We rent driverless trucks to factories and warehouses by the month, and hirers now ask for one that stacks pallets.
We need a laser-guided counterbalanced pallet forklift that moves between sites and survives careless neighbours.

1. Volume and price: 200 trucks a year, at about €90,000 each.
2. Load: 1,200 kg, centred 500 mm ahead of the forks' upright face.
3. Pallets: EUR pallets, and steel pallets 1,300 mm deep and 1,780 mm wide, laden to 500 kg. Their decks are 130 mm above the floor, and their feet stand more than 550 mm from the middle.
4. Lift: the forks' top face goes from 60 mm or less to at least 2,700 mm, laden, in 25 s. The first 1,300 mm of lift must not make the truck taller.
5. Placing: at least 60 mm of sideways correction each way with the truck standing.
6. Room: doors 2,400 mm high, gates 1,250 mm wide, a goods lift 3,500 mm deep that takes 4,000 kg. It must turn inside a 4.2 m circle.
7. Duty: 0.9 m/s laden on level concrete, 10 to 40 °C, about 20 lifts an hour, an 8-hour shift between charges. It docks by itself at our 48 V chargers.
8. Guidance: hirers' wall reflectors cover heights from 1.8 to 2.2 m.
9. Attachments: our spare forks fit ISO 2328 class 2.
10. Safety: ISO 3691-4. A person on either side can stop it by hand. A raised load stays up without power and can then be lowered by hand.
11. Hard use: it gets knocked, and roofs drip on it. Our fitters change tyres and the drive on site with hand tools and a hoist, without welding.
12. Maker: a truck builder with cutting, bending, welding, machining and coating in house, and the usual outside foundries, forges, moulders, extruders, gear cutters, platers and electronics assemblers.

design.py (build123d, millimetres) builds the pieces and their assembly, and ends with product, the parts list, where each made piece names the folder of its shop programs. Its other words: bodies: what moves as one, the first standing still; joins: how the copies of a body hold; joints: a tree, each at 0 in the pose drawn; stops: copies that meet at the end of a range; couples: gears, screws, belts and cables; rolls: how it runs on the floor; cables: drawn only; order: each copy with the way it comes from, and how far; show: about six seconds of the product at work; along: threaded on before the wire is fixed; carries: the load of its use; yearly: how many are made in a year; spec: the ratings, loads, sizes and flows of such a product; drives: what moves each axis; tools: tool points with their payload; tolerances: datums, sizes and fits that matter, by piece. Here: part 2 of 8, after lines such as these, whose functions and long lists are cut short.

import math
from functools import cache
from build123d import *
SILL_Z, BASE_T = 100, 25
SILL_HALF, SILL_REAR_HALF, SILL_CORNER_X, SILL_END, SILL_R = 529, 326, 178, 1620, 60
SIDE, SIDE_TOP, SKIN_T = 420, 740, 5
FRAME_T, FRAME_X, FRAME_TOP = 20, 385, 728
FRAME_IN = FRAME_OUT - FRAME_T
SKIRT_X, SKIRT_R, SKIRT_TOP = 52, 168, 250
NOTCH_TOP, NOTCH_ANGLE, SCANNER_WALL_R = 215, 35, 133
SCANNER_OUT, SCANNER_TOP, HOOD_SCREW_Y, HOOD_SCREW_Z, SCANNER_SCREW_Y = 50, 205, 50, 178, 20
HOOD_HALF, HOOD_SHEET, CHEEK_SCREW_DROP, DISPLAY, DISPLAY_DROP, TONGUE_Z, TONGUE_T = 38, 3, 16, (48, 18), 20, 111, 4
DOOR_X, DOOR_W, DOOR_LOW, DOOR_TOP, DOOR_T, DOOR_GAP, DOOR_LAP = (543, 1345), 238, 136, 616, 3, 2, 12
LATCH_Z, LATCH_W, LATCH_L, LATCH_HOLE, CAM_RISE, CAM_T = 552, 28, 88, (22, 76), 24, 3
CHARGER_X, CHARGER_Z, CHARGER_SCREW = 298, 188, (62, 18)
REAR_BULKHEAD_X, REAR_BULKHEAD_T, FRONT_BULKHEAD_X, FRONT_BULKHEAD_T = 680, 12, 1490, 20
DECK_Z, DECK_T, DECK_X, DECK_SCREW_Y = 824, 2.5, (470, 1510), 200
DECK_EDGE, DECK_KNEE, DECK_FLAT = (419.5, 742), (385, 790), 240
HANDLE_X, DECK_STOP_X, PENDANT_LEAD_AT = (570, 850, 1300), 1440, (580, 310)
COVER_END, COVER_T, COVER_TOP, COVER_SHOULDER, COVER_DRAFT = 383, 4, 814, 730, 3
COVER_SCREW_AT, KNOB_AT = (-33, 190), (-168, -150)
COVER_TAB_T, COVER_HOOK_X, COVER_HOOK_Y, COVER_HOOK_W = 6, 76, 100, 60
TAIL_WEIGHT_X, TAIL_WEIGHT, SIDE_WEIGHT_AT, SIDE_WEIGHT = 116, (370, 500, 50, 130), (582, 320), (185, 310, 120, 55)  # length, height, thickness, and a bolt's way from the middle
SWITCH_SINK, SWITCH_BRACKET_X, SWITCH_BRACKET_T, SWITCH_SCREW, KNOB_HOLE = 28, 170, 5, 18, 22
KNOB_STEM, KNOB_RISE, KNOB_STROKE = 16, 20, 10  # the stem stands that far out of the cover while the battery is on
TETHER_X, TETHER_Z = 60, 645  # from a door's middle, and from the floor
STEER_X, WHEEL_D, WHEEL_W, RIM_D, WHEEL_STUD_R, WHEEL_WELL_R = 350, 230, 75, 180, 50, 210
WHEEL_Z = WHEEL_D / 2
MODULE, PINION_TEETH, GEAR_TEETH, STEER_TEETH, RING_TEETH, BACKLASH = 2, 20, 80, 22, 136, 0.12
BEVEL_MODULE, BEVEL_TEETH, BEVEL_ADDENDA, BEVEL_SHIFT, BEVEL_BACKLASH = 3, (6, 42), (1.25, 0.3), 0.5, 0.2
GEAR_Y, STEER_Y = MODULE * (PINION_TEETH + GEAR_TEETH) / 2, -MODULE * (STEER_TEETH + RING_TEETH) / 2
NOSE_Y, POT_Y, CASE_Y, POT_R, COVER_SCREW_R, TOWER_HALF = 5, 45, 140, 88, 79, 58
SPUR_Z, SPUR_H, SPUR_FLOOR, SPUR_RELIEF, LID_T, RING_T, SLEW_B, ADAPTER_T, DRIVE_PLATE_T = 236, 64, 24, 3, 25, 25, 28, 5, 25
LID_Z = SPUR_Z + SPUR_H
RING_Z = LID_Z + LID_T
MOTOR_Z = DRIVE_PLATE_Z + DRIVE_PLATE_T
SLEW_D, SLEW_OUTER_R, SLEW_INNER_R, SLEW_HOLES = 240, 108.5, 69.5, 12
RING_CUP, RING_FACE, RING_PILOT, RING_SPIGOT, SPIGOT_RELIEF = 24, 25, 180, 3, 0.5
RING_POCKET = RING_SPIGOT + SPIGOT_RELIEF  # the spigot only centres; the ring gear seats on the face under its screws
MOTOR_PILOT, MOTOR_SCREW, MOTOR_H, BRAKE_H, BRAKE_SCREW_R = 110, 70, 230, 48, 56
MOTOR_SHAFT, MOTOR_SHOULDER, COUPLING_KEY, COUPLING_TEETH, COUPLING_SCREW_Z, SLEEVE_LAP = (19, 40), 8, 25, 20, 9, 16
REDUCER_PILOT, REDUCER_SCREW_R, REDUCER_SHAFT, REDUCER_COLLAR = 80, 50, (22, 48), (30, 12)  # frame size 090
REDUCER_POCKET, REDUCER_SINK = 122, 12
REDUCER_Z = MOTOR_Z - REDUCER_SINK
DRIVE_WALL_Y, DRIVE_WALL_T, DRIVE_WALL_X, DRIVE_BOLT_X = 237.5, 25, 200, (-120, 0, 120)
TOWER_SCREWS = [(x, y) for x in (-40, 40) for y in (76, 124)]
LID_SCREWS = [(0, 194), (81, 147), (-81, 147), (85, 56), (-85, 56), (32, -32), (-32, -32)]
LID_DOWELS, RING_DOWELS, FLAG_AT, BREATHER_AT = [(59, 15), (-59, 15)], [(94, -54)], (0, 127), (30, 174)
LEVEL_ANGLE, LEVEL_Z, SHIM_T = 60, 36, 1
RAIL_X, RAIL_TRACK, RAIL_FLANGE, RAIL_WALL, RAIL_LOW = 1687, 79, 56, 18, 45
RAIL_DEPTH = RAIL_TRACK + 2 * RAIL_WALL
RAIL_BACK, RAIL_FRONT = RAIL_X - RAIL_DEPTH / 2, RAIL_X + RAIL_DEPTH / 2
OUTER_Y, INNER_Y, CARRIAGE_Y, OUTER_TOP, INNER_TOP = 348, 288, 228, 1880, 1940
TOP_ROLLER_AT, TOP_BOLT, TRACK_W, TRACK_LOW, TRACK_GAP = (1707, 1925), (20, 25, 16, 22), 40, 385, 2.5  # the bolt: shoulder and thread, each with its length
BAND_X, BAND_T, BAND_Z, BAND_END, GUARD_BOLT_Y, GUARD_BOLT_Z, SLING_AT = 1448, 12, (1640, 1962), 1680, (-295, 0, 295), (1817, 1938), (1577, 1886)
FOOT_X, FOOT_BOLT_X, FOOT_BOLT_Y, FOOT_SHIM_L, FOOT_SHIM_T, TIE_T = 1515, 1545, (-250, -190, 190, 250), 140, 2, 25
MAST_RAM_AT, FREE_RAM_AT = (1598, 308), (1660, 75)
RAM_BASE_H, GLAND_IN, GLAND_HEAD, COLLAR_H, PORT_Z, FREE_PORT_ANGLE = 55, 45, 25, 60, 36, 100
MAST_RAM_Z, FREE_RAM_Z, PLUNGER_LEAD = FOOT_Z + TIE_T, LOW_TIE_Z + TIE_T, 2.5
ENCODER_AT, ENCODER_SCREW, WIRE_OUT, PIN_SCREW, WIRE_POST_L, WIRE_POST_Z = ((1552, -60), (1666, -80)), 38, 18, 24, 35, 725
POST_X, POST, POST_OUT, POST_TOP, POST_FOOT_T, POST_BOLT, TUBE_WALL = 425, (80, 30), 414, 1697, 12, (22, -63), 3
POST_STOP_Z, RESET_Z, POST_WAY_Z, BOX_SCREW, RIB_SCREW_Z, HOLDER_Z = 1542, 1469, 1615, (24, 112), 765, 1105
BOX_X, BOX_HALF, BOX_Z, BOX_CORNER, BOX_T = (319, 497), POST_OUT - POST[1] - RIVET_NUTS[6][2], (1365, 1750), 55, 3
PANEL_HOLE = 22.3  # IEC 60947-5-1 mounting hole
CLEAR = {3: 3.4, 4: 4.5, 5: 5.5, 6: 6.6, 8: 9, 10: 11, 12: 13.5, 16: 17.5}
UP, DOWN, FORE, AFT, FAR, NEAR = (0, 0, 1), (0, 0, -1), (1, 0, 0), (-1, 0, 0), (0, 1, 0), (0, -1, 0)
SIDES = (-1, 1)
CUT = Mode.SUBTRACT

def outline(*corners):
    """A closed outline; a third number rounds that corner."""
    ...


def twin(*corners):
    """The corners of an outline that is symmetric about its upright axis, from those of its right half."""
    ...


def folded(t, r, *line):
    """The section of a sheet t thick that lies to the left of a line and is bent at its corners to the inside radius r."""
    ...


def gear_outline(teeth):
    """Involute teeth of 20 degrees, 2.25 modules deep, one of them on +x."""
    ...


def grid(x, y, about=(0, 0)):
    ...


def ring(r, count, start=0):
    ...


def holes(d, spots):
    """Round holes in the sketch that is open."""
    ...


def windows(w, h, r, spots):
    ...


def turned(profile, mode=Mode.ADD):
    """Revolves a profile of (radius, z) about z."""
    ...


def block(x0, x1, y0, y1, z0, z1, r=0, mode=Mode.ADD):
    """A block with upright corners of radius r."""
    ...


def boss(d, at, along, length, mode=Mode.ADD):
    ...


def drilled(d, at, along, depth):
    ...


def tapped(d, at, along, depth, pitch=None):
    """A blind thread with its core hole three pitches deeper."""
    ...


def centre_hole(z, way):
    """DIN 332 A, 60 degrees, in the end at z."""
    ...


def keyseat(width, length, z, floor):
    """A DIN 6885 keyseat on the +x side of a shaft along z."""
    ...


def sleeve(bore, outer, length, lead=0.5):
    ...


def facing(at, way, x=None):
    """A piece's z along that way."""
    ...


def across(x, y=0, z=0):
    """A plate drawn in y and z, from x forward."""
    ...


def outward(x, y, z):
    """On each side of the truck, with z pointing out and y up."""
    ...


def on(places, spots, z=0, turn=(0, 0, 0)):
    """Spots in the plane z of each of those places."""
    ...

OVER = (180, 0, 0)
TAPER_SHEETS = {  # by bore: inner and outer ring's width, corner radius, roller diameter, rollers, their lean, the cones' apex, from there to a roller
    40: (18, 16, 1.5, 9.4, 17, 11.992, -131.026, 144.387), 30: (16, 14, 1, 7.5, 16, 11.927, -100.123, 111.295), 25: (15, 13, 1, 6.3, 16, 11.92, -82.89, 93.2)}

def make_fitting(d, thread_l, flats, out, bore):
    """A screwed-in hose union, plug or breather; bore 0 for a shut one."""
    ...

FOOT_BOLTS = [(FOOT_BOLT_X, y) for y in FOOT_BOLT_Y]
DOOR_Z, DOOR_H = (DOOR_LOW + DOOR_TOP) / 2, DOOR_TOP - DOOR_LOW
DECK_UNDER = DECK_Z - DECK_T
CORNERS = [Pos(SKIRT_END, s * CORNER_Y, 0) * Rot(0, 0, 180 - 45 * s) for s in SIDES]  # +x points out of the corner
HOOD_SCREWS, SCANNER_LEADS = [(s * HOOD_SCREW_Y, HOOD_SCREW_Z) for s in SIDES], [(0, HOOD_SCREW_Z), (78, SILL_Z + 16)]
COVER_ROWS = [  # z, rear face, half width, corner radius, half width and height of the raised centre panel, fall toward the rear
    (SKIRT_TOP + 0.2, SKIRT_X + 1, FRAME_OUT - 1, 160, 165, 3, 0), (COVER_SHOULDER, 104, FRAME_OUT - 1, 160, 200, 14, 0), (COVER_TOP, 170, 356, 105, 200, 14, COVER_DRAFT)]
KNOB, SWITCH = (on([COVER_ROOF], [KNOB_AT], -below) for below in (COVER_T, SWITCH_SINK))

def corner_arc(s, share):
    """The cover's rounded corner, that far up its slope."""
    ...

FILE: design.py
@cache
def make_light_strip(s):
    """Status light on the shoulder of a rear corner."""
    with BuildPart() as strip:
        sections = []
        for k in range(7):
            along, feet, tops = k / 6, [], []  # from the rear to the side, rising and widening
            for share in (0.15 + 0.15 * along, 0.32 + 0.32 * along):
                arc = corner_arc(s, share)
                foot = arc @ (0.5 + (0.96 * along - 0.48) * math.copysign(1, (arc @ 1).X - (arc @ 0).X))
                out = (foot - arc.arc_center).normalized()
                feet.append(foot + out * 0.1)
                tops.append(foot + out * 6)
            plane = Plane(feet[0], z_dir=(feet[1] - feet[0]).cross(tops[0] - feet[0]))
            sections.append(Face(Wire.make_polygon([p.project_to_plane(plane) for p in feet + tops[::-1]])))
        loft(sections)
    return strip.part


@cache
def make_disconnect():
    with BuildPart() as switch:
        block(-30, 30, -34, 34, -75, 0, 5)
        boss(22, (0, 0, 0), UP, 22)
        for s in SIDES:
            boss(14, (0, s * 18, -75), DOWN, 14)  # terminals
        drilled(KNOB_STEM + 0.1, (0, 0, -10), UP, 32)
        drilled(24.2, (0, 0, -10), DOWN, KNOB_STROKE + 4)
    return switch.part


STEM_TOP = SWITCH_SINK + KNOB_RISE


@cache
def make_disconnect_stem():
    """The switch's moving part."""
    with BuildPart() as stem:
        turned([(0, -14), (12, -14), (12, -10), (KNOB_STEM / 2, -10), (KNOB_STEM / 2, STEM_TOP - 0.5), (KNOB_STEM / 2 - 0.5, STEM_TOP), (0, STEM_TOP)])
        drilled(8, (0, 0, STEM_TOP), DOWN, 14)
    return stem.part


@cache
def make_disconnect_knob():
    """Unscrews, so that the rear cover comes off and leaves the switch and its cables in place."""
    with BuildPart() as knob:
        turned([(0, -12), (4, -12), (4, 0), (13, 0), (15, 22), (29, 26), (29, 38, 6), (8, 40), (0, 40)])
    return knob.part


SWITCH_FOOT_Z = SILL_Z + TAIL_WEIGHT[1]
SWITCH_SCREWS = [(TAIL_WEIGHT_X, KNOB_AT[1] + s * SWITCH_SCREW) for s in SIDES]


@cache
def make_switch_bracket():
    """Stands on the tail weight and carries the disconnect switch under the cover's roof"""
    t, neck = SWITCH_BRACKET_T, SWITCH[0].position
    under = lambda x: (x, neck.Z + (x - neck.X) * math.tan(math.radians(COVER_DRAFT)))
    with BuildPart() as bracket:
        section = folded(t, t, (TAIL_WEIGHT_X - 18, SWITCH_FOOT_Z), (SWITCH_BRACKET_X, SWITCH_FOOT_Z), under(SWITCH_BRACKET_X), under(neck.X + 32))
        extrude(Plane.XZ.offset(-neck.Y) * section, 35, both=True)
        drilled(PANEL_HOLE, neck, SWITCH[0].z_axis.direction, t)
        for x, y in SWITCH_SCREWS:
            drilled(CLEAR[8], (x, y, SWITCH_FOOT_Z), UP, t)
    return bracket.part


DECK_LINE = twin(DECK_EDGE, DECK_KNEE, (DECK_FLAT, DECK_Z))
DECK_STOPS = [facing((DECK_STOP_X, s * (DECK_EDGE[0] + DECK_KNEE[0]) / 2, (DECK_EDGE[1] + DECK_KNEE[1]) / 2), (0, s * (DECK_KNEE[1] - DECK_EDGE[1]), DECK_EDGE[0] - DECK_KNEE[0])) for s in SIDES]
DECK_SLOPE = (DECK_Z - DECK_KNEE[1]) / (DECK_KNEE[0] - DECK_FLAT)
PENDANT_LEAD = facing((*PENDANT_LEAD_AT, DECK_Z - DECK_SLOPE * (PENDANT_LEAD_AT[1] - DECK_FLAT)), (0, DECK_SLOPE, 1))
DECK_SCREWS = [(x, s * DECK_SCREW_Y) for x in (REAR_BULKHEAD_X + REAR_BULKHEAD_T / 2, FRONT_BULKHEAD_X + FRONT_BULKHEAD_T / 2) for s in SIDES]


@cache
def make_deck_lid():
    with BuildPart() as lid:
        extrude(Plane.YZ.offset(DECK_X[0]) * folded(DECK_T, 3, *DECK_LINE), DECK_X[1] - DECK_X[0], dir=FORE)
        for x in HANDLE_X:
            block(x - 48, x + 48, -16, 16, DECK_UNDER, DECK_Z, 4, CUT)
        for x, y in DECK_SCREWS:
            drilled(CLEAR[6], (x, y, DECK_Z), DOWN, DECK_T)
        for place, d in [(stop, PANEL_HOLE) for stop in DECK_STOPS] + [(PENDANT_LEAD, 16.2)]:
            drilled(d, place.position + place.z_axis.direction, -place.z_axis.direction, 2 * DECK_T)
    return lid.part


@cache
def make_deck_handle():
    with BuildPart() as handle:
        block(-55, 55, -21, 21, 0, 2.5, 8)
        block(-47.9, 47.9, -15.9, 15.9, -18, 0, 4)
        for s in SIDES:
            block(-15, 15, s * 16 - 0.5, s * 16 + 0.5, -DECK_T - 2, -DECK_T)  # snap barbs
        block(-46.4, 46.4, -14.4, 14.4, -16.5, 2.5, 3, CUT)
    return handle.part


@cache
def make_pendant_socket():
    """With a keyed plug screwed into each end."""
    with BuildPart() as socket_:
        add(make_fitting(16, 10, 19, 5, 0))
        boss(14, (0, 0, -40), UP, 80)
    return socket_.part


@cache
def make_cable_bush(w, h, length):
    """A rubber sleeve with a flange, pushed into a hole or a window of that size"""
    section = lambda more: Face(Wire.make_circle(w / 2 + more)) if w == h else outline(*twin((w / 2 + more, -h / 2 - more, 20 + more), (w / 2 + more, h / 2 + more, 20 + more)))
    with BuildPart() as bush:
        extrude(section(3) - section(-2), 2, dir=UP)
        extrude(section(0.15) - section(-2), length, dir=DOWN)
    return bush.part


RIB_X, RIB_T = POST_X - POST[0] / 2, 3


@cache
def make_deck_bridge():
    """The strip of deck between the posts."""
    edge = BOX_HALF - 1
    with BuildPart() as bridge:
        extrude(Plane.YZ.offset(RIB_X) * folded(DECK_T, 3, *twin((edge, DECK_Z - DECK_SLOPE * (edge - DECK_FLAT)), (DECK_FLAT, DECK_Z))), DECK_X[0] - 2 - RIB_X, dir=FORE)
    return bridge.part


@cache
def make_deck_rib():
    low, high, flat = SIDE_TOP + 12, 784, BOX_HALF - 2 * RIB_T
    with BuildPart() as rib:
        extrude(Pos(0, 0, low) * folded(RIB_T, RIB_T, (POST_X + 20, BOX_HALF), (RIB_X, BOX_HALF), (RIB_X, -BOX_HALF), (POST_X + 20, -BOX_HALF)), high - low)
        extrude(Plane.YZ.offset(RIB_X) * outline(*twin((flat - 8, high), (flat - 8, DECK_UNDER - DECK_SLOPE * (flat - 8 - DECK_FLAT) - 0.2), (DECK_FLAT - 1, DECK_UNDER))), RIB_T, dir=FORE)
        for s in SIDES:
            drilled(CLEAR[6], (POST_X, s * BOX_HALF, RIB_SCREW_Z), (0, -s, 0), RIB_T)
    return rib.part


@cache
def make_cover_tab():
    reach = RIB_X - COVER_END - COVER_SCREW_AT[0] - 0.45
    with BuildPart() as tab:
        with BuildSketch():
            add(outline((-15, -25, 8), (reach, -25), (reach, 25), (-15, 25, 8)))
            holes(6, [(0, 0)])
        extrude(amount=COVER_TAB_T)
    return tab.part


COVER_FOOT = (COVER_ROWS[0][1] - COVER_ROWS[0][5] + COVER_T, COVER_ROWS[0][0])  # x and z of the centre panel's inner face at its lower edge
COVER_LEAN = (COVER_ROWS[1][1] - COVER_ROWS[1][5] + COVER_T - COVER_FOOT[0]) / (COVER_SHOULDER - 0.36 * COVER_T - COVER_FOOT[1])


@cache
def make_cover_hook():
    """Bonded inside the rear cover; its tongue drops into a keeper on the skirt"""
    face = lambda up: (COVER_FOOT[0] + COVER_LEAN * up + 0.1, COVER_FOOT[1] + up)
    with BuildPart() as hook:
        extrude(Plane.XZ * folded(2, 2, face(60), face(8), (COVER_HOOK_X, face(8)[1]), (COVER_HOOK_X, SKIRT_TOP - 16)), COVER_HOOK_W / 2, both=True)
    return hook.part


@cache
def make_hook_keeper():
    with BuildPart() as keeper:
        block(SKIRT_X + SKIN_T, COVER_HOOK_X + 10, -COVER_HOOK_W / 2 - 12, COVER_HOOK_W / 2 + 12, 0, 3)
        block(COVER_HOOK_X - 0.6, COVER_HOOK_X + 2.6, -COVER_HOOK_W / 2 - 1.5, COVER_HOOK_W / 2 + 1.5, 0, 3, 0.5, CUT)
    return keeper.part


DOORS = [place for x in DOOR_X for place in outward(x, SIDE - DOOR_T, DOOR_Z)]
DOOR_SEAL = [(DOOR_W - less, DOOR_H - less) for less in (2, 2 * DOOR_LAP - 2)]
DOOR_SEAL_T, CAM_SQUARE = 3, 8
DOOR_BACK = SKIN_T - DOOR_T + FRAME_T  # from the door's inner face to that of the frame


@cache
def make_door():
    with BuildPart() as door:
        with BuildSketch():
            RectangleRounded(DOOR_W, DOOR_H, 4)
            windows(*LATCH_HOLE, 3, [(0, LATCH_Z - DOOR_Z)])
        extrude(amount=DOOR_T)
    return door.part


@cache
def make_door_hook():
    """Stands on the sill of the frame's opening and reaches down behind it"""
    with BuildPart() as hook:
        extrude(Plane.YZ * folded(2, 1, (-12, -DOOR_BACK - 3), (2, -DOOR_BACK - 3), (2, -2), (24, -2)), DOOR_W / 2 - DOOR_LAP - 11, both=True)
    return hook.part


@cache
def make_door_seal():
    """EPDM foam, drawn free; the shut door squeezes it by a third."""
    with BuildPart() as seal:
        with BuildSketch():
            RectangleRounded(*DOOR_SEAL[0], 4)
            RectangleRounded(*DOOR_SEAL[1], 4, mode=CUT)
        extrude(amount=DOOR_SEAL_T)
    return seal.part


@cache
def make_latch():
    """Housing of a swing-handle compression latch."""
    w, l = LATCH_HOLE[0] / 2 - 0.1, LATCH_HOLE[1] / 2 - 0.1
    with BuildPart() as latch:
        block(-LATCH_W / 2, LATCH_W / 2, -LATCH_L / 2, LATCH_L / 2, 0, 4, 5)
        block(-w, w, -l, l, -DOOR_T - 2, 0, 3)
        for s in SIDES:
            block(s * (w + 0.1) - 0.5, s * (w + 0.1) + 0.5, -25, 5, -DOOR_T - 2, -DOOR_T)  # snap barbs
        drilled(14.1, (0, CAM_RISE, 4), DOWN, DOOR_T + 6)
    return latch.part


@cache
def make_latch_handle(reach):
    """Handle, lock barrel and spindle; the cam sits on its square, reach behind the door's outer face."""
    with BuildPart() as handle:
        block(-9, 9, -60, 0, 4.1, 6, 3)
        turned([(0, -reach), (9, -reach), (9, -DOOR_T - 2.1), (7, -DOOR_T - 2.1), (7, 4.1), (9.5, 4.1), (9.5, 6.5), (0, 6.5)])
        block(-CAM_SQUARE / 2, CAM_SQUARE / 2, -CAM_SQUARE / 2, CAM_SQUARE / 2, 0.2 - reach - CAM_T, -reach)
        drilled(6, (0, 0, -reach - CAM_T), UP, 12)
    return handle.part


@cache
def make_latch_cam():
    with BuildPart() as cam:
        with BuildSketch():
            add(outline((-10, -10, 6), (10, -10, 6), (10, 42, 9), (-10, 42, 9)))
            Rectangle(CAM_SQUARE + 0.25, CAM_SQUARE + 0.25, mode=CUT)
        extrude(amount=CAM_T)
    return cam.part


def spindle_thread(reach):
    return [female(6, (0, 0, 0.2 - reach - CAM_T), UP, 11)]


LATCHES = on(DOORS, [(0, LATCH_Z - DOOR_Z)], DOOR_T)
TETHERS = [facing((x + TETHER_X, s * FRAME_IN, TETHER_Z), (0, -s, 0)) for x in DOOR_X for s in SIDES]
CAMS = on(LATCHES, [(0, CAM_RISE)], -DOOR_T - DOOR_BACK - CAM_T)


@cache
def make_charging_plate():
    with BuildPart() as plate:
        block(-70, 70, -26, 26, 0, 5, 8)
        for s in SIDES:
            block(-46, 46, s * 11 - 8, s * 11 + 8, 5, 5.5, 2)  # contact bars
            boss(14, (s * 20, 0, 0), DOWN, 22)  # terminals
        for x, y in grid(*CHARGER_SCREW):
            drilled(CLEAR[5], (x, y, 0), UP, 5)
    return plate.part


CHARGER = outward(CHARGER_X, SIDE, CHARGER_Z)[:1]


HOODS = [corner * Pos(SCANNER_WALL_R, 0, SCANNER_TOP) for corner in CORNERS]


@cache
def make_scanner_hood():
    t, half, reach, drop = HOOD_SHEET, HOOD_HALF, SCANNER_OUT + 36, 30
    with BuildPart() as hood:
        extrude(Plane.XZ * folded(t, t, (22, t), (0, t), (0, -45)), half - 2 * t, both=True)
        extrude(Plane.YZ * outline(*twin((HOOD_SCREW_Y + 12, -45, 6), (HOOD_SCREW_Y + 12, -12, 6))), t, dir=FORE)  # screw ears
        extrude(Plane.YZ.offset(22) * folded(t, t, (half, -drop), (half, t), (-half, t), (-half, -drop)), reach - 22, dir=FORE)
        extrude(Plane.XZ * outline((reach - 16, -drop), (reach, -drop), (reach, 16 - drop)), half, both=True, mode=CUT)
        for y, z in HOOD_SCREWS:
            drilled(CLEAR[5], (0, y, z - SCANNER_TOP), FORE, t)
        drilled(16, (0, 0, HOOD_SCREW_Z - SCANNER_TOP), FORE, t)
        for s in SIDES:
            drilled(CLEAR[4], (SCANNER_OUT, s * SCANNER_SCREW_Y, 0), UP, t)
            drilled(CLEAR[4], (SCANNER_OUT, s * half, -CHEEK_SCREW_DROP), (0, -s, 0), t)
    return hood.part


SCANNER_PAD_Y = HOOD_HALF - HOOD_SHEET - 0.05


@cache
def make_scanner_display():
    with BuildPart() as display:
        with BuildSketch(Plane.YZ.offset(28.5)), Locations((0, -DISPLAY_DROP)):
            RectangleRounded(*DISPLAY, 2)
        extrude(amount=1)
    return display.part


@cache
def make_scanner_body():
    with BuildPart() as body:
        block(-30, 30, -30, 30, -44, 0, 5)
        with BuildSketch(Plane.YZ.offset(30)), Locations((0, -DISPLAY_DROP)):
            RectangleRounded(DISPLAY[0] + 0.2, DISPLAY[1] + 0.2, 2)
        extrude(amount=-1.5, mode=CUT)
        boss(12, (-30, 0, HOOD_SCREW_Z - SCANNER_TOP), AFT, 10)  # M12 plug
        for s in SIDES:
            drilled(4, (0, s * SCANNER_SCREW_Y, 0), DOWN, 8)
            boss(12, (0, s * SCANNER_PAD_Y, -CHEEK_SCREW_DROP), (0, -s, 0), 6)
            drilled(4, (0, s * SCANNER_PAD_Y, -CHEEK_SCREW_DROP), (0, -s, 0), 8)
    return body.part


@cache
def make_scanner_window():
    with BuildPart() as window:
        turned([(0, -44), (28, -44), (23, -86, 4), (0, -86)])
    return window.part


@cache
def make_scanner_guard():
    """A tongue under the scanner's window."""
    with BuildPart() as guard:
        with BuildSketch():
            add(outline((0, -HOOD_HALF), (SCANNER_OUT + 30, -HOOD_HALF, 30), (SCANNER_OUT + 30, HOOD_HALF, 30), (0, HOOD_HALF)))
        extrude(amount=TONGUE_T)
    return guard.part


SCANNERS = on(HOODS, [(SCANNER_OUT, 0)])


# ---- Drive and steering unit
# With the rear cover off and the leg steered 90 degrees, the breather stands behind the drive plate. Oil goes in there until it runs from the level plug, at the middle of the spur gears.
# The gearbox's flat joints take anaerobic sealant, and every screw and nut on a turning part takes threadlocker.
# Motor and pinion each run in two bearings of their own. The pilots between them leave up to 0.19 mm of offset; the gear coupling takes that at 0.4 of the 1 degree that it allows.

LEG = Pos(STEER_X, 0, 0)
WHEEL_AXIS = facing((STEER_X, 0, WHEEL_Z), FAR, AFT)
CASE_AT = WHEEL_AXIS * Pos(0, 0, CASE_Y)
SLEW_INNER_SCREWS, SLEW_OUTER_SCREWS = ring(SLEW_INNER_R, SLEW_HOLES, 15), ring(SLEW_OUTER_R, SLEW_HOLES, 15)
DRIVE_BOLTS = [(x, s * DRIVE_WALL_Y) for s in SIDES for x in DRIVE_BOLT_X]
REDUCER_SCREWS = [(x, STEER_Y + y) for x, y in ring(REDUCER_SCREW_R, 4, 45)]


@cache
def make_drive_plate():
    with BuildPart() as plate:
        with BuildSketch():
            RectangleRounded(2 * (STEER_X - DRIVE_WALL_X), 2 * DRIVE_WALL_Y + DRIVE_WALL_T + 6, 20)
            holes(MOTOR_PILOT, [(0, 0)])
            holes(REDUCER_PILOT, [(0, STEER_Y)])
            holes(CLEAR[12], DRIVE_BOLTS)
            holes(10, grid(MOTOR_SCREW, MOTOR_SCREW))
            holes(6, REDUCER_SCREWS)
            holes(12, [FLAG_AT])
        extrude(amount=DRIVE_PLATE_T)
        drilled(REDUCER_POCKET, (0, STEER_Y, DRIVE_PLATE_T), DOWN, REDUCER_SINK)  # brings the reducer's bearings close to the mesh
        with Locations(*[(x, y, DRIVE_PLATE_T) for x, y in SLEW_INNER_SCREWS]):
            CounterBoreHole(CLEAR[8] / 2, 7, 9)
    return plate.part


ADAPTER = [(45, -8), (56.7, -8), (57.48, -7.2), (57.48, 0), (80, 0), (80, ADAPTER_T), (MOTOR_PILOT / 2 - 0.06, ADAPTER_T), (MOTOR_PILOT / 2 - 0.06, ADAPTER_T + 7.2), (54.2, ADAPTER_T + 8), (45, ADAPTER_T + 8)]


@cache
def make_slewing_adapter():
    """Centres the slewing bearing's inner ring under the motor."""
    with BuildPart() as adapter:
        turned(ADAPTER)
        for x, y in SLEW_INNER_SCREWS:
            drilled(CLEAR[8], (x, y, 0), UP, ADAPTER_T)
    return adapter.part


@cache
def make_slewing_inner():
    with BuildPart() as inner:
        turned([(57.5, 1), (58.5, 0), (88.75, 0), (88.75, 6), (89, 6), (97, 14), (89, 22), (88.75, 22), (88.75, SLEW_B), (58.5, SLEW_B), (57.5, SLEW_B - 1)])  # the ridge is the row of rollers
        for x, y in SLEW_INNER_SCREWS:
            drilled(8, (x, y, 0), UP, SLEW_B)
    return inner.part


@cache
def make_slewing_outer():
    with BuildPart() as outer:
        turned([(89.1, 0), (SLEW_D / 2 - 1, 0), (SLEW_D / 2, 1), (SLEW_D / 2, SLEW_B - 1), (SLEW_D / 2 - 1, SLEW_B), (89.1, SLEW_B), (89.1, 22), (97.1, 14), (89.1, 6)])
        with Locations(*[(x, y, SLEW_B) for x, y in SLEW_OUTER_SCREWS]):
            CounterBoreHole(CLEAR[8] / 2, 7, 8.6)
    return outer.part


@cache
def make_motor_frame():
    with BuildPart() as frame:
        block(-85, 85, -85, 85, 0, 15, 14)
        turned([(0, -3.5), (MOTOR_PILOT / 2 - 0.02, -3.5), (MOTOR_PILOT / 2 - 0.02, 0), (80, 0), (80, 40), (75, 40), (75, 170), (0, 170)])
        for x, y in ring(80, 4):
            boss(6, (x, y, 15), UP, 155)  # tie rods
        drilled(101, (0, 0, 30), UP, 140)
        drilled(20.04, (0, 0, -4), UP, 40)
        for x, y in grid(MOTOR_SCREW, MOTOR_SCREW):
            drilled(CLEAR[10], (x, y, 0), UP, 15)
    return frame.part


@cache
def make_motor_shield():
    with BuildPart() as shield:
        turned([(10.02, 185), (50.5, 185), (50.5, 170), (86, 170), (86, 180), (78, 182), (78, MOTOR_H - 4), (74, MOTOR_H), (10.02, MOTOR_H)])
        with Locations((0, 0, 204)), PolarLocations(78, 18, 10):
            Box(14, 12, 32, mode=CUT)  # cooling slots
        block(70, 105, -32, 32, 184, 224, 4)  # terminal box
        for x, y in ring(BRAKE_SCREW_R, 3, 90):
            drilled(6, (x, y, MOTOR_H), DOWN, 16)
    return shield.part


@cache
def make_motor_rotor():
    r, end = MOTOR_SHAFT[0] / 2, MOTOR_SHAFT[1]
    with BuildPart() as rotor:
        turned([(0, -end), (r - 0.5, -end), (r, 0.5 - end), (r, -MOTOR_SHOULDER), (10, -MOTOR_SHOULDER), (10, 30.2), (16, 30.2), (16, 45), (50, 45), (50, 165), (16, 165), (16, 184.8), (10, 184.8), (10, MOTOR_H + BRAKE_H + 15), (0, MOTOR_H + BRAKE_H + 15)])
        block(6, 12, -2.99, 2.99, 4 - end, 4 - end + COUPLING_KEY)  # keys
        block(6, 12.5, -2.99, 2.99, MOTOR_H + 6, MOTOR_H + 24)
    return rotor.part


@cache
def make_brake_body():
    with BuildPart() as body:
        turned([(18, 0), (64, 0), (64, BRAKE_H - 2), (62, BRAKE_H), (18, BRAKE_H), (18, 18.1), (50, 18.1), (50, 8.9), (18, 8.9)])
        for x, y in ring(BRAKE_SCREW_R, 3, 90):
            drilled(6.4, (x, y, 0), UP, BRAKE_H)
        for s in SIDES:
            drilled(4, (s * 36, 0, BRAKE_H), DOWN, 10)
    return body.part


@cache
def make_brake_disc():
    with BuildPart() as disc:
        turned([(10.01, 5), (17, 5), (17, 9), (49, 9), (49, 18), (17, 18), (17, 25), (10.01, 25)])
        block(0, 12.8, -3, 3, 5, 25, mode=CUT)
    return disc.part


@cache
def make_motor_encoder():
    with BuildPart() as encoder:
        boss(58, (0, 0, 0), UP, 26)
        block(-42, 42, -8, 8, 0, 3, 4)
        boss(12, (0, 28, 14), FAR, 14)  # plug
        drilled(20.6, (0, 0, 0), UP, 18)
        for s in SIDES:
            drilled(CLEAR[4], (s * 36, 0, 0), UP, 3)
    return encoder.part


MOTOR, BRAKE = [LEG * Pos(0, 0, MOTOR_Z)], [LEG * Pos(0, 0, MOTOR_Z + MOTOR_H)]


@cache
def make_steering_reducer():
    with BuildPart() as reducer:
        block(-45, 45, -45, 45, 0, 10, 8)
        boss(REDUCER_PILOT - 0.04, (0, 0, -3), UP, 3)
        boss(80, (0, 0, 10), UP, 80)
        block(-31, 31, -31, 31, 90, 110, 5)
        drilled(REDUCER_COLLAR[0] + 0.04, (0, 0, -3), UP, 23)
        drilled(50, (0, 0, 20), UP, 20.2)
        for x, y in ring(REDUCER_SCREW_R, 4, 45):
            drilled(CLEAR[6], (x, y, 0), UP, 10)
    return reducer.part


@cache
def make_steering_servo():
    with BuildPart() as servo:
        block(-30, 30, -30, 30, 110, 205, 7)
        boss(56, (0, 0, 205), UP, 28)  # absolute encoder
        for z in (190, 219):
            block(25, 44, -10, 10, z - 8, z + 8, 2)  # plugs
    return servo.part


@cache
def make_steering_shaft():
    r, length, collar, shoulder = REDUCER_SHAFT[0] / 2, REDUCER_SHAFT[1], REDUCER_COLLAR[0] / 2, -REDUCER_COLLAR[1]
    with BuildPart() as shaft:
        turned([(0, -length), (r - 0.5, -length), (r, 1 - length), (r, shoulder), (collar, shoulder), (collar, 20.1), (24, 20.1), (24, 40.1), (0, 40.1)])
        block(r - 4, r + 2.5, -2.99, 2.99, 2 - length, shoulder - 2)  # key
        drilled(8, (0, 0, -length), UP, 19)
    return shaft.part


STEERING = [LEG * Pos(0, STEER_Y, REDUCER_Z)]
STEER_PINION_L, STEER_FACE = REDUCER_SHAFT[1] - REDUCER_COLLAR[1] + 1, RING_FACE + 4  # the shaft runs through all of its teeth
STEER_PINION_AT = STEERING[0] * Pos(0, 0, -REDUCER_COLLAR[1] - STEER_PINION_L)
PINION_TIP, PINION_HUB = MODULE * (PINION_TEETH + 2) / 2, 17
STEER_BORE_R, STEER_TIP = REDUCER_SHAFT[0] / 2, MODULE * (STEER_TEETH + 2) / 2
STEER_PINION = [(STEER_BORE_R, 0), (STEER_TIP, 0), (STEER_TIP, STEER_FACE), (18, STEER_FACE), (18, STEER_PINION_L - 0.5), (17.5, STEER_PINION_L), (STEER_BORE_R + 0.5, STEER_PINION_L), (STEER_BORE_R, STEER_PINION_L - 0.5)]


def toothed(profile, teeth, low, high):
    """A turned blank with its teeth cut between low and high."""
    turned(profile)
    extrude(Pos(0, 0, low) * (Face(Wire.make_circle(MODULE * (teeth + 4) / 2)) - gear_outline(teeth)), high - low, dir=UP, mode=CUT)


@cache
def make_steering_pinion():
    with BuildPart() as pinion:
        toothed(STEER_PINION, STEER_TEETH, 0, STEER_FACE)
        block(0, STEER_BORE_R + 2.8, -3, 3, 0, STEER_PINION_L, mode=CUT)  # keyway
    return pinion.part


@cache
def make_proximity_switch():
    with BuildPart() as switch:
        boss(12, (0, 0, -26), UP, 58)
        boss(9, (0, 0, 32), UP, 12)
    return switch.part


RING_TOP, RING_TIP, RING_SEAT, RING_NOSE, FLAG_DEPTH = RING_T + RING_CUP, MODULE * (RING_TEETH + 2) / 2, SLEW_D / 2 + 0.015, RING_PILOT / 2 - 0.07, 10
RING_GEAR = [(80, -RING_SPIGOT), (RING_NOSE - 0.8, -RING_SPIGOT), (RING_NOSE, 0.8 - RING_SPIGOT), (RING_NOSE, 0), (130, 0), (130, RING_TOP - RING_FACE), (RING_TIP, RING_TOP - RING_FACE), (RING_TIP, RING_TOP),
             (RING_SEAT + 0.8, RING_TOP), (RING_SEAT, RING_TOP - 0.8), (RING_SEAT, RING_T), (95, RING_T), (95, RING_T - 3), (80, RING_T - 3)]


@cache
def make_ring_gear():
    """A cup that centres on the slewing bearing's outer ring; its spigot centres the gearbox."""
    with BuildPart() as gear:
        toothed(RING_GEAR, RING_TEETH, RING_TOP - RING_FACE, RING_TOP)
        for d, spots in ((CLEAR[8], SLEW_OUTER_SCREWS), (8, RING_DOWELS)):
            for x, y in spots:
                drilled(d, (x, y, 0), UP, RING_T)
        drilled(6, (*FLAG_AT, RING_TOP), DOWN, FLAG_DEPTH)
    return gear.part


def egg(near, far):
    """The outline round a circle on the steering axis and one on the bevel shaft."""
    lean = math.asin((far - near) / GEAR_Y)
    a, b = (Vector(r * math.cos(lean), y - r * math.sin(lean)) for r, y in ((near, 0), (far, GEAR_Y)))
    c, d = Vector(-b.X, b.Y), Vector(-a.X, a.Y)
    return Face(Wire([Edge.make_line(a, b), Edge.make_three_point_arc(b, (0, GEAR_Y + far), c), Edge.make_line(c, d), Edge.make_three_point_arc(d, (0, -near), a)]))


PINION_BEARING, BEVEL_BEARING, OUTER_TAPER, INNER_TAPER = (30, 55, 13), (25, 52, 16.25), (40, 80, 19.75), (30, 62, 17.25)
BEVEL_PILOT, BEVEL_WAY = 6, 48
TAIL_BEARING, TAIL_SHOULDER, TAIL_RELIEF = (15, 32, 9), 19, 27  # the pinion's lower bearing passes the spur gear's teeth with 2 mm to spare
PINION_FLOAT = 0.4  # the pinion stands on its lower bearing, and the upper one slides in the lid with this room above it

@cache
def make_gearbox_lid():
    with BuildPart() as lid:
        extrude(egg(121, 103), LID_T, dir=UP)
        drilled(PINION_BEARING[1], (0, 0, 0), UP, PINION_BEARING[2] + PINION_FLOAT)
        drilled(47, (0, 0, 0), UP, LID_T)  # lip seal's seat
        drilled(RING_PILOT, (0, 0, LID_T), DOWN, RING_POCKET)
        with Locations(*[(x, y, LID_T) for x, y in LID_SCREWS]):
            CounterBoreHole(CLEAR[8] / 2, 7, 9)
        for x, y in SLEW_OUTER_SCREWS:
            tapped(8, (x, y, LID_T), DOWN, 14)
        for x, y in LID_DOWELS:
            drilled(8, (x, y, 0), UP, LID_T)
        for x, y in RING_DOWELS:
            drilled(8, (x, y, LID_T), DOWN, 12)
        drilled(10, (*BREATHER_AT, 0), UP, LID_T)
    return lid.part


CAST_DRAFT, SPUR_ROOM, POT_ROOM, NOSE_CORE = 1.5, (33, 87), 68, 26
LEVEL_PLUG = Pos(0, GEAR_Y, LEVEL_Z) * Rot(0, 0, LEVEL_ANGLE) * across(102)


def drafted(face, z0, z1, at):
    """A prism from z0 to z1 that has this outline at z = at and narrows downward."""
    grown = lambda z: Pos(0, 0, z) * Face(face.outer_wire().offset_2d((z - at) * math.tan(math.radians(CAST_DRAFT))) if z != at else face.outer_wire())
    return Solid.make_loft([grown(z0).outer_wire(), grown(z1).outer_wire()], ruled=True)


@cache
def spur_casting(stock=0):
    with BuildPart() as casting:
        add(drafted(egg(57, 103), SPUR_RELIEF, SPUR_H + stock, SPUR_H))
        add(drafted(outline(*twin((TOWER_HALF, POT_Y, 8), (TOWER_HALF, CASE_Y + 10, 8))), -stock, SPUR_RELIEF, 0))  # the pad that sits on the tower
        add(drafted(egg(*SPUR_ROOM), SPUR_FLOOR, SPUR_H + stock, SPUR_H), mode=CUT)
        fillet([e for e in casting.edges() if abs(e.center().Z - SPUR_FLOOR) < 0.01], 3)
        fillet(next(f for f in casting.faces() if abs(f.center().Z - SPUR_RELIEF) < 0.01).inner_wires()[0].edges(), 2.5)
    return casting.part


@cache
def make_spur_case():
    with BuildPart() as case:
        add(spur_casting())
        drilled(TAIL_BEARING[1], (0, 0, SPUR_FLOOR), DOWN, TAIL_BEARING[2])
        drilled(TAIL_RELIEF, (0, 0, SPUR_FLOOR), DOWN, TAIL_BEARING[2] + 2)
        drilled(BEVEL_BEARING[1], (0, GEAR_Y, 0), UP, BEVEL_PILOT)  # the upper bearing is the pilot
        drilled(BEVEL_WAY, (0, GEAR_Y, 0), UP, SPUR_FLOOR)
        drilled(10, LEVEL_PLUG.position + LEVEL_PLUG.z_axis.direction * 2, -LEVEL_PLUG.z_axis.direction, 22)
        with Locations(*[(x, y, SPUR_FLOOR) for x, y in TOWER_SCREWS]):
            CounterBoreHole(CLEAR[12] / 2, 10, 12, SPUR_FLOOR)
        for x, y in LID_SCREWS:
            drilled(8, (x, y, SPUR_H), DOWN, 18)
            drilled(6.8, (x, y, SPUR_H), DOWN, SPUR_H)
        for x, y in LID_DOWELS:
            drilled(8, (x, y, SPUR_H), DOWN, 12)
    return case.part


TOWER_TOP, POT_DEPTH, CUP_Y, LOWER_BEARING_Z, O_RING_LEAD = SPUR_Z - WHEEL_Z, 83, 16, 190, 1.8
COVER_SCREWS, CUP_SEAT = ring(COVER_SCREW_R, 6), OUTER_TAPER[1] - 0.06


@cache
def bevel_casting(stock=0):
    """The open face lies on z = 0, the wheel shaft on z; the tower rises along y."""
    with BuildSketch() as side:
        Circle(POT_R)
        add(outline(*twin((TOWER_HALF, 0), (TOWER_HALF, TOWER_TOP + 5, 5))))
        fillet(side.vertices().filter_by(lambda v: 50 < v.Y < 80), 15)
    with BuildPart() as casting:
        add(drafted(side.face(), POT_Y - CASE_Y, stock, 0))
        add(drafted(Face(Wire.make_circle(54)), NOSE_Y - CASE_Y, POT_Y - CASE_Y, POT_Y - CASE_Y))
        add(drafted(Face(Wire.make_circle(POT_ROOM)), -POT_DEPTH, stock, 0), mode=CUT)
        fillet([e for e in casting.edges().filter_by(GeomType.CIRCLE) if e.is_closed and e.radius < 67 and POT_Y - CASE_Y - 1 < e.center().Z < 1 - POT_DEPTH], 4)
        add(drafted(Face(Wire.make_circle(NOSE_CORE)), NOSE_Y - CASE_Y, -POT_DEPTH, -POT_DEPTH), mode=CUT)
    return casting.part


@cache
def make_bevel_case():
    with BuildPart() as case:
        add(bevel_casting())
        block(-POT_R, POT_R, TOWER_TOP, TOWER_TOP + 6, POT_Y - CASE_Y, 0, mode=CUT)  # the tower's machined top
        drilled(140, (0, 0, 0), DOWN, 8)  # cover's pilot
        turned([(0, 0), (70 + O_RING_LEAD * math.tan(math.radians(30)), 0), (70, -O_RING_LEAD), (0, -O_RING_LEAD)], CUT)
        drilled(CUP_SEAT, (0, 0, 0), DOWN, CASE_Y - CUP_Y + SHIM_T)
        drilled(62, (0, 0, 0), DOWN, CASE_Y)  # lip seal's seat
        drilled(BEVEL_BEARING[1], (0, TOWER_TOP, GEAR_Y - CASE_Y), NEAR, SPUR_Z - LOWER_BEARING_Z)
        drilled(BEVEL_WAY, (0, TOWER_TOP, GEAR_Y - CASE_Y), NEAR, TOWER_TOP - 55)
        for x, y in COVER_SCREWS:
            tapped(8, (x, y, 0), DOWN, 17)
        for x, y in TOWER_SCREWS:
            tapped(12, (x, TOWER_TOP, y - CASE_Y), NEAR, 22)
    return case.part


# Shims are chosen at assembly: the crown shim sets the backlash and the cup shim the wheel shaft's preload; the lower pinion shim sets the mounting distance, and the upper one takes up the rest.
CUP_BACK, COVER_GROOVE = 9.25, (68.45, -4.9, -2.2)
CASE_COVER = [(0, 12), (27, 12), (27, CUP_BACK + SHIM_T), (30.96, CUP_BACK + SHIM_T), (30.96, -6.2), (31.8, -7), (69.2, -7), (69.91, -6.2),
              (69.91, COVER_GROOVE[1]), COVER_GROOVE[:2], COVER_GROOVE[::2], (69.91, COVER_GROOVE[2]), (69.91, 0), (POT_R, 0), (POT_R, 11), (POT_R - 1, 12), (42, 12), (42, 19), (41, 20), (0, 20)]
DRAIN_AT = (0, -56)


@cache
def make_case_cover():
    with BuildPart() as cover:
        turned(CASE_COVER)
        for x, y in COVER_SCREWS:
            drilled(CLEAR[8], (x, y, 12), DOWN, 12)
        drilled(10, (*DRAIN_AT, 12), DOWN, 19)
    return cover.part


TAPERS = [WHEEL_AXIS * Pos(0, 0, CUP_Y)], [CASE_AT * Pos(0, 0, CUP_BACK) * Rot(*OVER)]
# The bevel pinion's taper rollers stand back to back; the two spacers between them are matched for preload.
CONE_W, CUP_W = TAPER_SHEETS[BEVEL_BEARING[0]][:2]
CUP_BACKS = (LOWER_BEARING_Z + SHIM_T + CUP_W, SPUR_Z + BEVEL_PILOT - SHIM_T - CUP_W)
BEVEL_BEARINGS = [LEG * Pos(0, GEAR_Y, CUP_BACKS[0]) * Rot(*OVER), LEG * Pos(0, GEAR_Y, CUP_BACKS[1])]


PINION_Z = SPUR_Z + SPUR_FLOOR - TAIL_BEARING[2]
PINION_FACE = (TAIL_BEARING[2] + 2, TAIL_BEARING[2] + 28)
TAIL_SEAT_R, PINION_SEAT_R = (size[0] / 2 + 0.006 for size in (TAIL_BEARING, PINION_BEARING))  # k6
PINION_L = RING_Z + 1 - PINION_Z
HUB_L, HUB_R, PINION_END_R = MOTOR_SHAFT[1] - MOTOR_SHOULDER, 18, MOTOR_SHAFT[0] / 2
PINION_KEY_Z = PINION_L + HUB_L / 2
DRIVE_PINION = [(0, 0), (7, 0), (TAIL_SEAT_R, 0.5), (TAIL_SEAT_R, TAIL_BEARING[2]), (TAIL_SHOULDER / 2, TAIL_BEARING[2]), (TAIL_SHOULDER / 2, PINION_FACE[0]), (PINION_TIP, PINION_FACE[0]), (PINION_TIP, PINION_FACE[1]),
                (PINION_HUB, PINION_FACE[1]), (PINION_HUB, LID_Z - PINION_Z), (PINION_SEAT_R, LID_Z - PINION_Z), (PINION_SEAT_R, PINION_L - 1), (14.4, PINION_L), (PINION_END_R, PINION_L), (PINION_END_R, PINION_L + HUB_L - 0.5),
                (PINION_END_R - 0.5, PINION_L + HUB_L), (0, PINION_L + HUB_L)]
COUPLING_HUBS = [LEG * Pos(0, 0, PINION_Z + PINION_L), MOTOR[0] * Pos(0, 0, -MOTOR_SHOULDER) * Rot(*OVER)]
HUB_GAP = MOTOR_Z - MOTOR_SHOULDER - PINION_Z - PINION_L - 2 * HUB_L


@cache
def make_drive_pinion():
    with BuildPart() as pinion:
        toothed(DRIVE_PINION, PINION_TEETH, *PINION_FACE)
        keyseat(6, COUPLING_KEY, PINION_KEY_Z, PINION_END_R - 3.5)
    return pinion.part


@cache
def make_coupling_hub():
    """Its crowned teeth are drawn straight"""
    with BuildPart() as hub:
        turned(sleeve(MOTOR_SHAFT[0], 2 * HUB_R, HUB_L))
        with Locations((0, 0, HUB_L - 8)), PolarLocations(HUB_R + 1.5, COUPLING_TEETH):
            Box(4, 3, 8)
        block(0, PINION_END_R + 2.8, -3, 3, 0, HUB_L, mode=CUT)  # keyway
        drilled(5, (0, 0, COUPLING_SCREW_Z), FORE, HUB_R)
    return hub.part


@cache
def make_coupling_sleeve():
    """Floats on the teeth of both hubs; its rib lies between them."""
    length = HUB_GAP + 2 * SLEEVE_LAP
    with BuildPart() as sleeve_:
        turned(sleeve(2 * HUB_R + 1.6, 54, length, 0.8))
        with Locations((0, 0, length / 2)), PolarLocations(HUB_R + 2, COUPLING_TEETH):
            Box(4, 3.3, length, mode=CUT)
        turned([(14, SLEEVE_LAP), (HUB_R + 5, SLEEVE_LAP), (HUB_R + 5, SLEEVE_LAP + HUB_GAP - 1), (14, SLEEVE_LAP + HUB_GAP - 1)])
    return sleeve_.part


BEVEL_AXIS = LEG * Pos(0, GEAR_Y, 0) * Rot(0, 0, 180 / GEAR_TEETH)
COLLAR_Z, GEAR_Z, GEAR_TOP = CUP_BACKS[0] - BEVEL_BEARING[2], CUP_BACKS[1] + BEVEL_BEARING[2], 286
GEAR_L, GEAR_FACE, GEAR_TIP = GEAR_TOP - GEAR_Z, 22, MODULE * (GEAR_TEETH + 2) / 2
SPUR_GEAR = [(13, 0), (17, 0), (17, GEAR_L - GEAR_FACE), (GEAR_TIP, GEAR_L - GEAR_FACE), (GEAR_TIP, GEAR_L), (12.5, GEAR_L), (12.5, 0.5)]
BEVEL_SPACER, CUP_SPACER = sleeve(25.2, 30, GEAR_Z - COLLAR_Z - 2 * CONE_W), sleeve(43, BEVEL_BEARING[1] - 0.1, CUP_BACKS[1] - CUP_BACKS[0])
CROWN_R = (42, 63)


@cache
def make_spur_gear():
    with BuildPart() as gear:
        toothed(SPUR_GEAR, GEAR_TEETH, GEAR_L - GEAR_FACE, GEAR_L)
        block(0, 14.3, -3, 3, 0, GEAR_L, mode=CUT)  # keyway
    return gear.part


def bevel_cones(k):
    """The root, pitch and tip cone of the pinion (0) or the crown wheel (1), in radians."""
    pitch, step = math.atan2(BEVEL_TEETH[k], BEVEL_TEETH[1 - k]), 2 / math.hypot(*BEVEL_TEETH)
    return pitch - (BEVEL_ADDENDA[1 - k] + 0.25) * step, pitch, pitch + BEVEL_ADDENDA[k] * step


def bevel_teeth(k, apex, start):
    """Spherical involutes of 20 degrees; the spiral teeth are drawn straight"""
    (root, pitch, tip), angle = bevel_cones(k), math.radians(20)
    base = math.asin(math.sin(pitch) * math.cos(angle))
    roll = lambda a: math.acos(min(1, math.cos(a) / math.cos(base))) / math.sin(base) - math.acos(min(1, math.tan(base) / math.tan(a)))
    half = (math.pi / 2 + (2 - 4 * k) * BEVEL_SHIFT * math.tan(angle) - BEVEL_BACKLASH / 2 / BEVEL_MODULE) / BEVEL_TEETH[k] + roll(pitch)
    ray = lambda a, turn: Vector(math.sin(a) * math.cos(turn), math.sin(a) * math.sin(turn), math.cos(a))
    low, ends = max(root, base), []
    for r in CROWN_R:
        onto = lambda way: way * (r / math.sin(bevel_cones(1)[1]) / way.dot(ray(pitch, 0)))
        rise, fall = ([onto(ray(a, s * (half - roll(max(a, low))))) for a in (root - 0.01, low, (2 * low + tip) / 3, tip)] for s in SIDES)
        ends.append(Wire([Edge.make_line(*rise[:2]), Edge.make_three_point_arc(*rise[1:]), Edge.make_line(rise[3], fall[3]), Edge.make_three_point_arc(*fall[:0:-1]), Edge.make_line(fall[1], fall[0]), Edge.make_line(fall[0], rise[0])]))
    with Locations((0, 0, apex)), PolarLocations(0, BEVEL_TEETH[k], start):
        add(Solid.make_loft(ends, ruled=True))


@cache
def make_bevel_pinion():
    slope = math.tan(bevel_cones(0)[0])
    with BuildPart() as pinion:
        turned([(0, WHEEL_Z + CROWN_R[0]), *[(r * slope, WHEEL_Z + r) for r in (CROWN_R[0], CROWN_R[1] + 1)], (12.5, 182), (15.5, 182), (15.5, COLLAR_Z), (12.5, COLLAR_Z), (12.5, GEAR_TOP - 1), (10, GEAR_TOP - 1),
                (10, GEAR_TOP + 12), (0, GEAR_TOP + 12)])
        bevel_teeth(0, WHEEL_Z, 90 - 180 / GEAR_TEETH)
        keyseat(6, 32, GEAR_Z + GEAR_L / 2, 8)
    return pinion.part


@cache
def make_bevel_spacer():
    with BuildPart() as spacer:
        turned(BEVEL_SPACER)
    return spacer.part


@cache
def make_cup_spacer():
    with BuildPart() as spacer:
        turned(CUP_SPACER)
    return spacer.part


HUB_Y, DISC_Y, CROWN_Y = (-38, 2), (-24, -10), (GEAR_Y + 6, CASE_Y + CUP_BACK - INNER_TAPER[2])
WHEEL_SHAFT = [(0, HUB_Y[0] + 1), (16.7, HUB_Y[0] + 1), (17.5, HUB_Y[0] + 1.8), (17.5, HUB_Y[1]), (19.2, HUB_Y[1]), (20.02, HUB_Y[1] + 1.5), (20.02, CUP_Y + OUTER_TAPER[2]), (25, CUP_Y + OUTER_TAPER[2]), (25, CROWN_Y[0]),
               (17.5, CROWN_Y[0]), (17.5, CROWN_Y[1] - 1), (17, CROWN_Y[1] - 0.5), (15.006, CROWN_Y[1] - 0.5), (15.006, CASE_Y + 7), (14.2, CASE_Y + 8), (0, CASE_Y + 8)]
WHEEL_KEYS = [(32, sum(HUB_Y) / 2), (22, sum(CROWN_Y) / 2 - 0.5)]
WHEEL_FLANGE = [(17.47, HUB_Y[0]), (29.2, HUB_Y[0]), (29.98, HUB_Y[0] + 0.8), (29.98, DISC_Y[1]), (65, DISC_Y[1]), (65, HUB_Y[1]), (18, HUB_Y[1]), (17.47, HUB_Y[1] - 0.5)]
DRIVE_RIM = [(30, DISC_Y[0]), (78, DISC_Y[0]), (80, -WHEEL_W / 2), (RIM_D / 2 - 1, -WHEEL_W / 2), (RIM_D / 2, 1 - WHEEL_W / 2), (RIM_D / 2, WHEEL_W / 2 - 1), (RIM_D / 2 - 1, WHEEL_W / 2), (80, WHEEL_W / 2), (78, DISC_Y[1]), (30.8, DISC_Y[1]), (30, DISC_Y[1] - 0.8)]
WHEEL_STUDS = ring(WHEEL_STUD_R, 5, 36)


@cache
def make_wheel_shaft():
    with BuildPart() as shaft:
        turned(WHEEL_SHAFT)
        centre_hole(WHEEL_SHAFT[-1][1], DOWN)
        for length, y in WHEEL_KEYS:
            keyseat(10, length, y, 12.5)
        tapped(12, (0, 0, HUB_Y[0] + 1), UP, 28)
    return shaft.part


@cache
def make_crown_wheel():
    slope, rim = 1 / math.tan(bevel_cones(1)[0]), CROWN_R[1] + 0.5
    with BuildPart() as crown:
        turned([(17.46, CROWN_Y[0]), (CROWN_R[0] - 5, CROWN_Y[0]), *[(r, GEAR_Y + r * slope) for r in (CROWN_R[0] - 2, rim)], (rim, CROWN_Y[1] - 6), (24, CROWN_Y[1] - 6), (21, CROWN_Y[1]), (17.46, CROWN_Y[1])])
        bevel_teeth(1, GEAR_Y, 0)
        block(0, 20.8, -5, 5, CROWN_Y[0], CROWN_Y[1], mode=CUT)  # keyway
    return crown.part


@cache
def make_wheel_flange():
    with BuildPart() as flange:
        turned(WHEEL_FLANGE)
        block(0, 20.8, -5, 5, *HUB_Y, mode=CUT)  # keyway
        for x, y in WHEEL_STUDS:
            drilled(12, (x, y, DISC_Y[1]), UP, HUB_Y[1] - DISC_Y[1])
    return flange.part


@cache
def make_drive_rim():
    with BuildPart() as rim:
        turned(DRIVE_RIM)
        for x, y in WHEEL_STUDS:
            drilled(CLEAR[12], (x, y, DISC_Y[0]), UP, DISC_Y[1] - DISC_Y[0])
    return rim.part


# ---- Mast

def rails(y):
    """A channel's back on each side at y, open toward the middle."""
    return [Pos(RAIL_X, s * y, RAIL_LOW) * Rot(0, 0, 90 + 90 * s) for s in SIDES]


def channel(top):
    a, b = RAIL_DEPTH / 2, RAIL_DEPTH / 2 - RAIL_WALL
    extrude(outline(*twin((a, 0), (a, RAIL_FLANGE), (b, RAIL_FLANGE), (b, RAIL_WALL))), top - RAIL_LOW)


@cache
def make_outer_rail():
    with BuildPart() as rail:
        channel(OUTER_TOP)
    return rail.part


GUARD_BOLTS = [(y, z) for z in GUARD_BOLT_Z for y in GUARD_BOLT_Y]


@cache
def make_mast_band():
    half = OUTER_Y + BAND_T
    with BuildPart() as band:
        extrude(Pos(0, 0, BAND_Z[0]) * folded(BAND_T, 2 * BAND_T, (BAND_END, half), (BAND_X, half), (BAND_X, -half), (BAND_END, -half)), BAND_Z[1] - BAND_Z[0])
        for y, z in GUARD_BOLTS:
            drilled(12, (BAND_X, y, z), FORE, BAND_T)
        for s in SIDES:
            drilled(12, (SLING_AT[0], s * half, SLING_AT[1]), (0, -s, 0), BAND_T)  # for two swivel hoist rings; with the two eyes they hang the truck level
    return band.part


MAST_RAMS = [Pos(MAST_RAM_AT[0], s * MAST_RAM_AT[1], MAST_RAM_Z) * Rot(0, 0, 180) for s in SIDES]
FREE_RAM = [Pos(*FREE_RAM_AT, FREE_RAM_Z) * Rot(0, 0, FREE_PORT_ANGLE)]
ENCODER_SCREWS = [(0, s * ENCODER_SCREW) for s in SIDES]


@cache
def make_mast_foot():
    with BuildPart() as foot:
        with BuildSketch():
            add(outline((FOOT_X, -OUTER_Y, 15), (RAIL_BACK, -OUTER_Y), (RAIL_BACK, -INNER_Y - 4), (RAIL_BACK - 4, -INNER_Y), (RAIL_BACK - 4, INNER_Y), (RAIL_BACK, INNER_Y + 4), (RAIL_BACK, OUTER_Y), (FOOT_X, OUTER_Y, 15)))
            holes(20, FOOT_BOLTS)  # with room to set the mast plumb
        extrude(amount=TIE_T)
        for s in SIDES:
            drilled(CLEAR[10], (MAST_RAM_AT[0], s * MAST_RAM_AT[1], 0), UP, TIE_T)
            tapped(5, (ENCODER_AT[0][0], ENCODER_AT[0][1] + s * ENCODER_SCREW, TIE_T), DOWN, 11)
    return foot.part


@cache
def make_foot_shim():
    """Carries the foot across its whole depth; its thickness is chosen when the trunnions lie in their saddles"""
    pitch = FOOT_BOLT_Y[1] - FOOT_BOLT_Y[0]
    with BuildPart() as shim:
        block(FOOT_X - FOOT_BOLT_X, SILL_END - FOOT_BOLT_X, -FOOT_SHIM_L / 2, FOOT_SHIM_L / 2, 0, FOOT_SHIM_T, 6)
        for s in SIDES:
            drilled(20, (0, s * pitch / 2, 0), UP, FOOT_SHIM_T)
    return shim.part


@cache
def make_rail_head():
    """Carries the outer rail's web on above its flanges, and takes the top roller."""
    with BuildPart() as head:
        with BuildSketch():
            add(outline((RAIL_BACK, OUTER_TOP), (RAIL_FRONT, OUTER_TOP), (RAIL_FRONT, BAND_Z[1], 12), (RAIL_BACK, BAND_Z[1])))
            holes(TOP_BOLT[0], [TOP_ROLLER_AT])
        extrude(amount=RAIL_WALL)
    return head.part
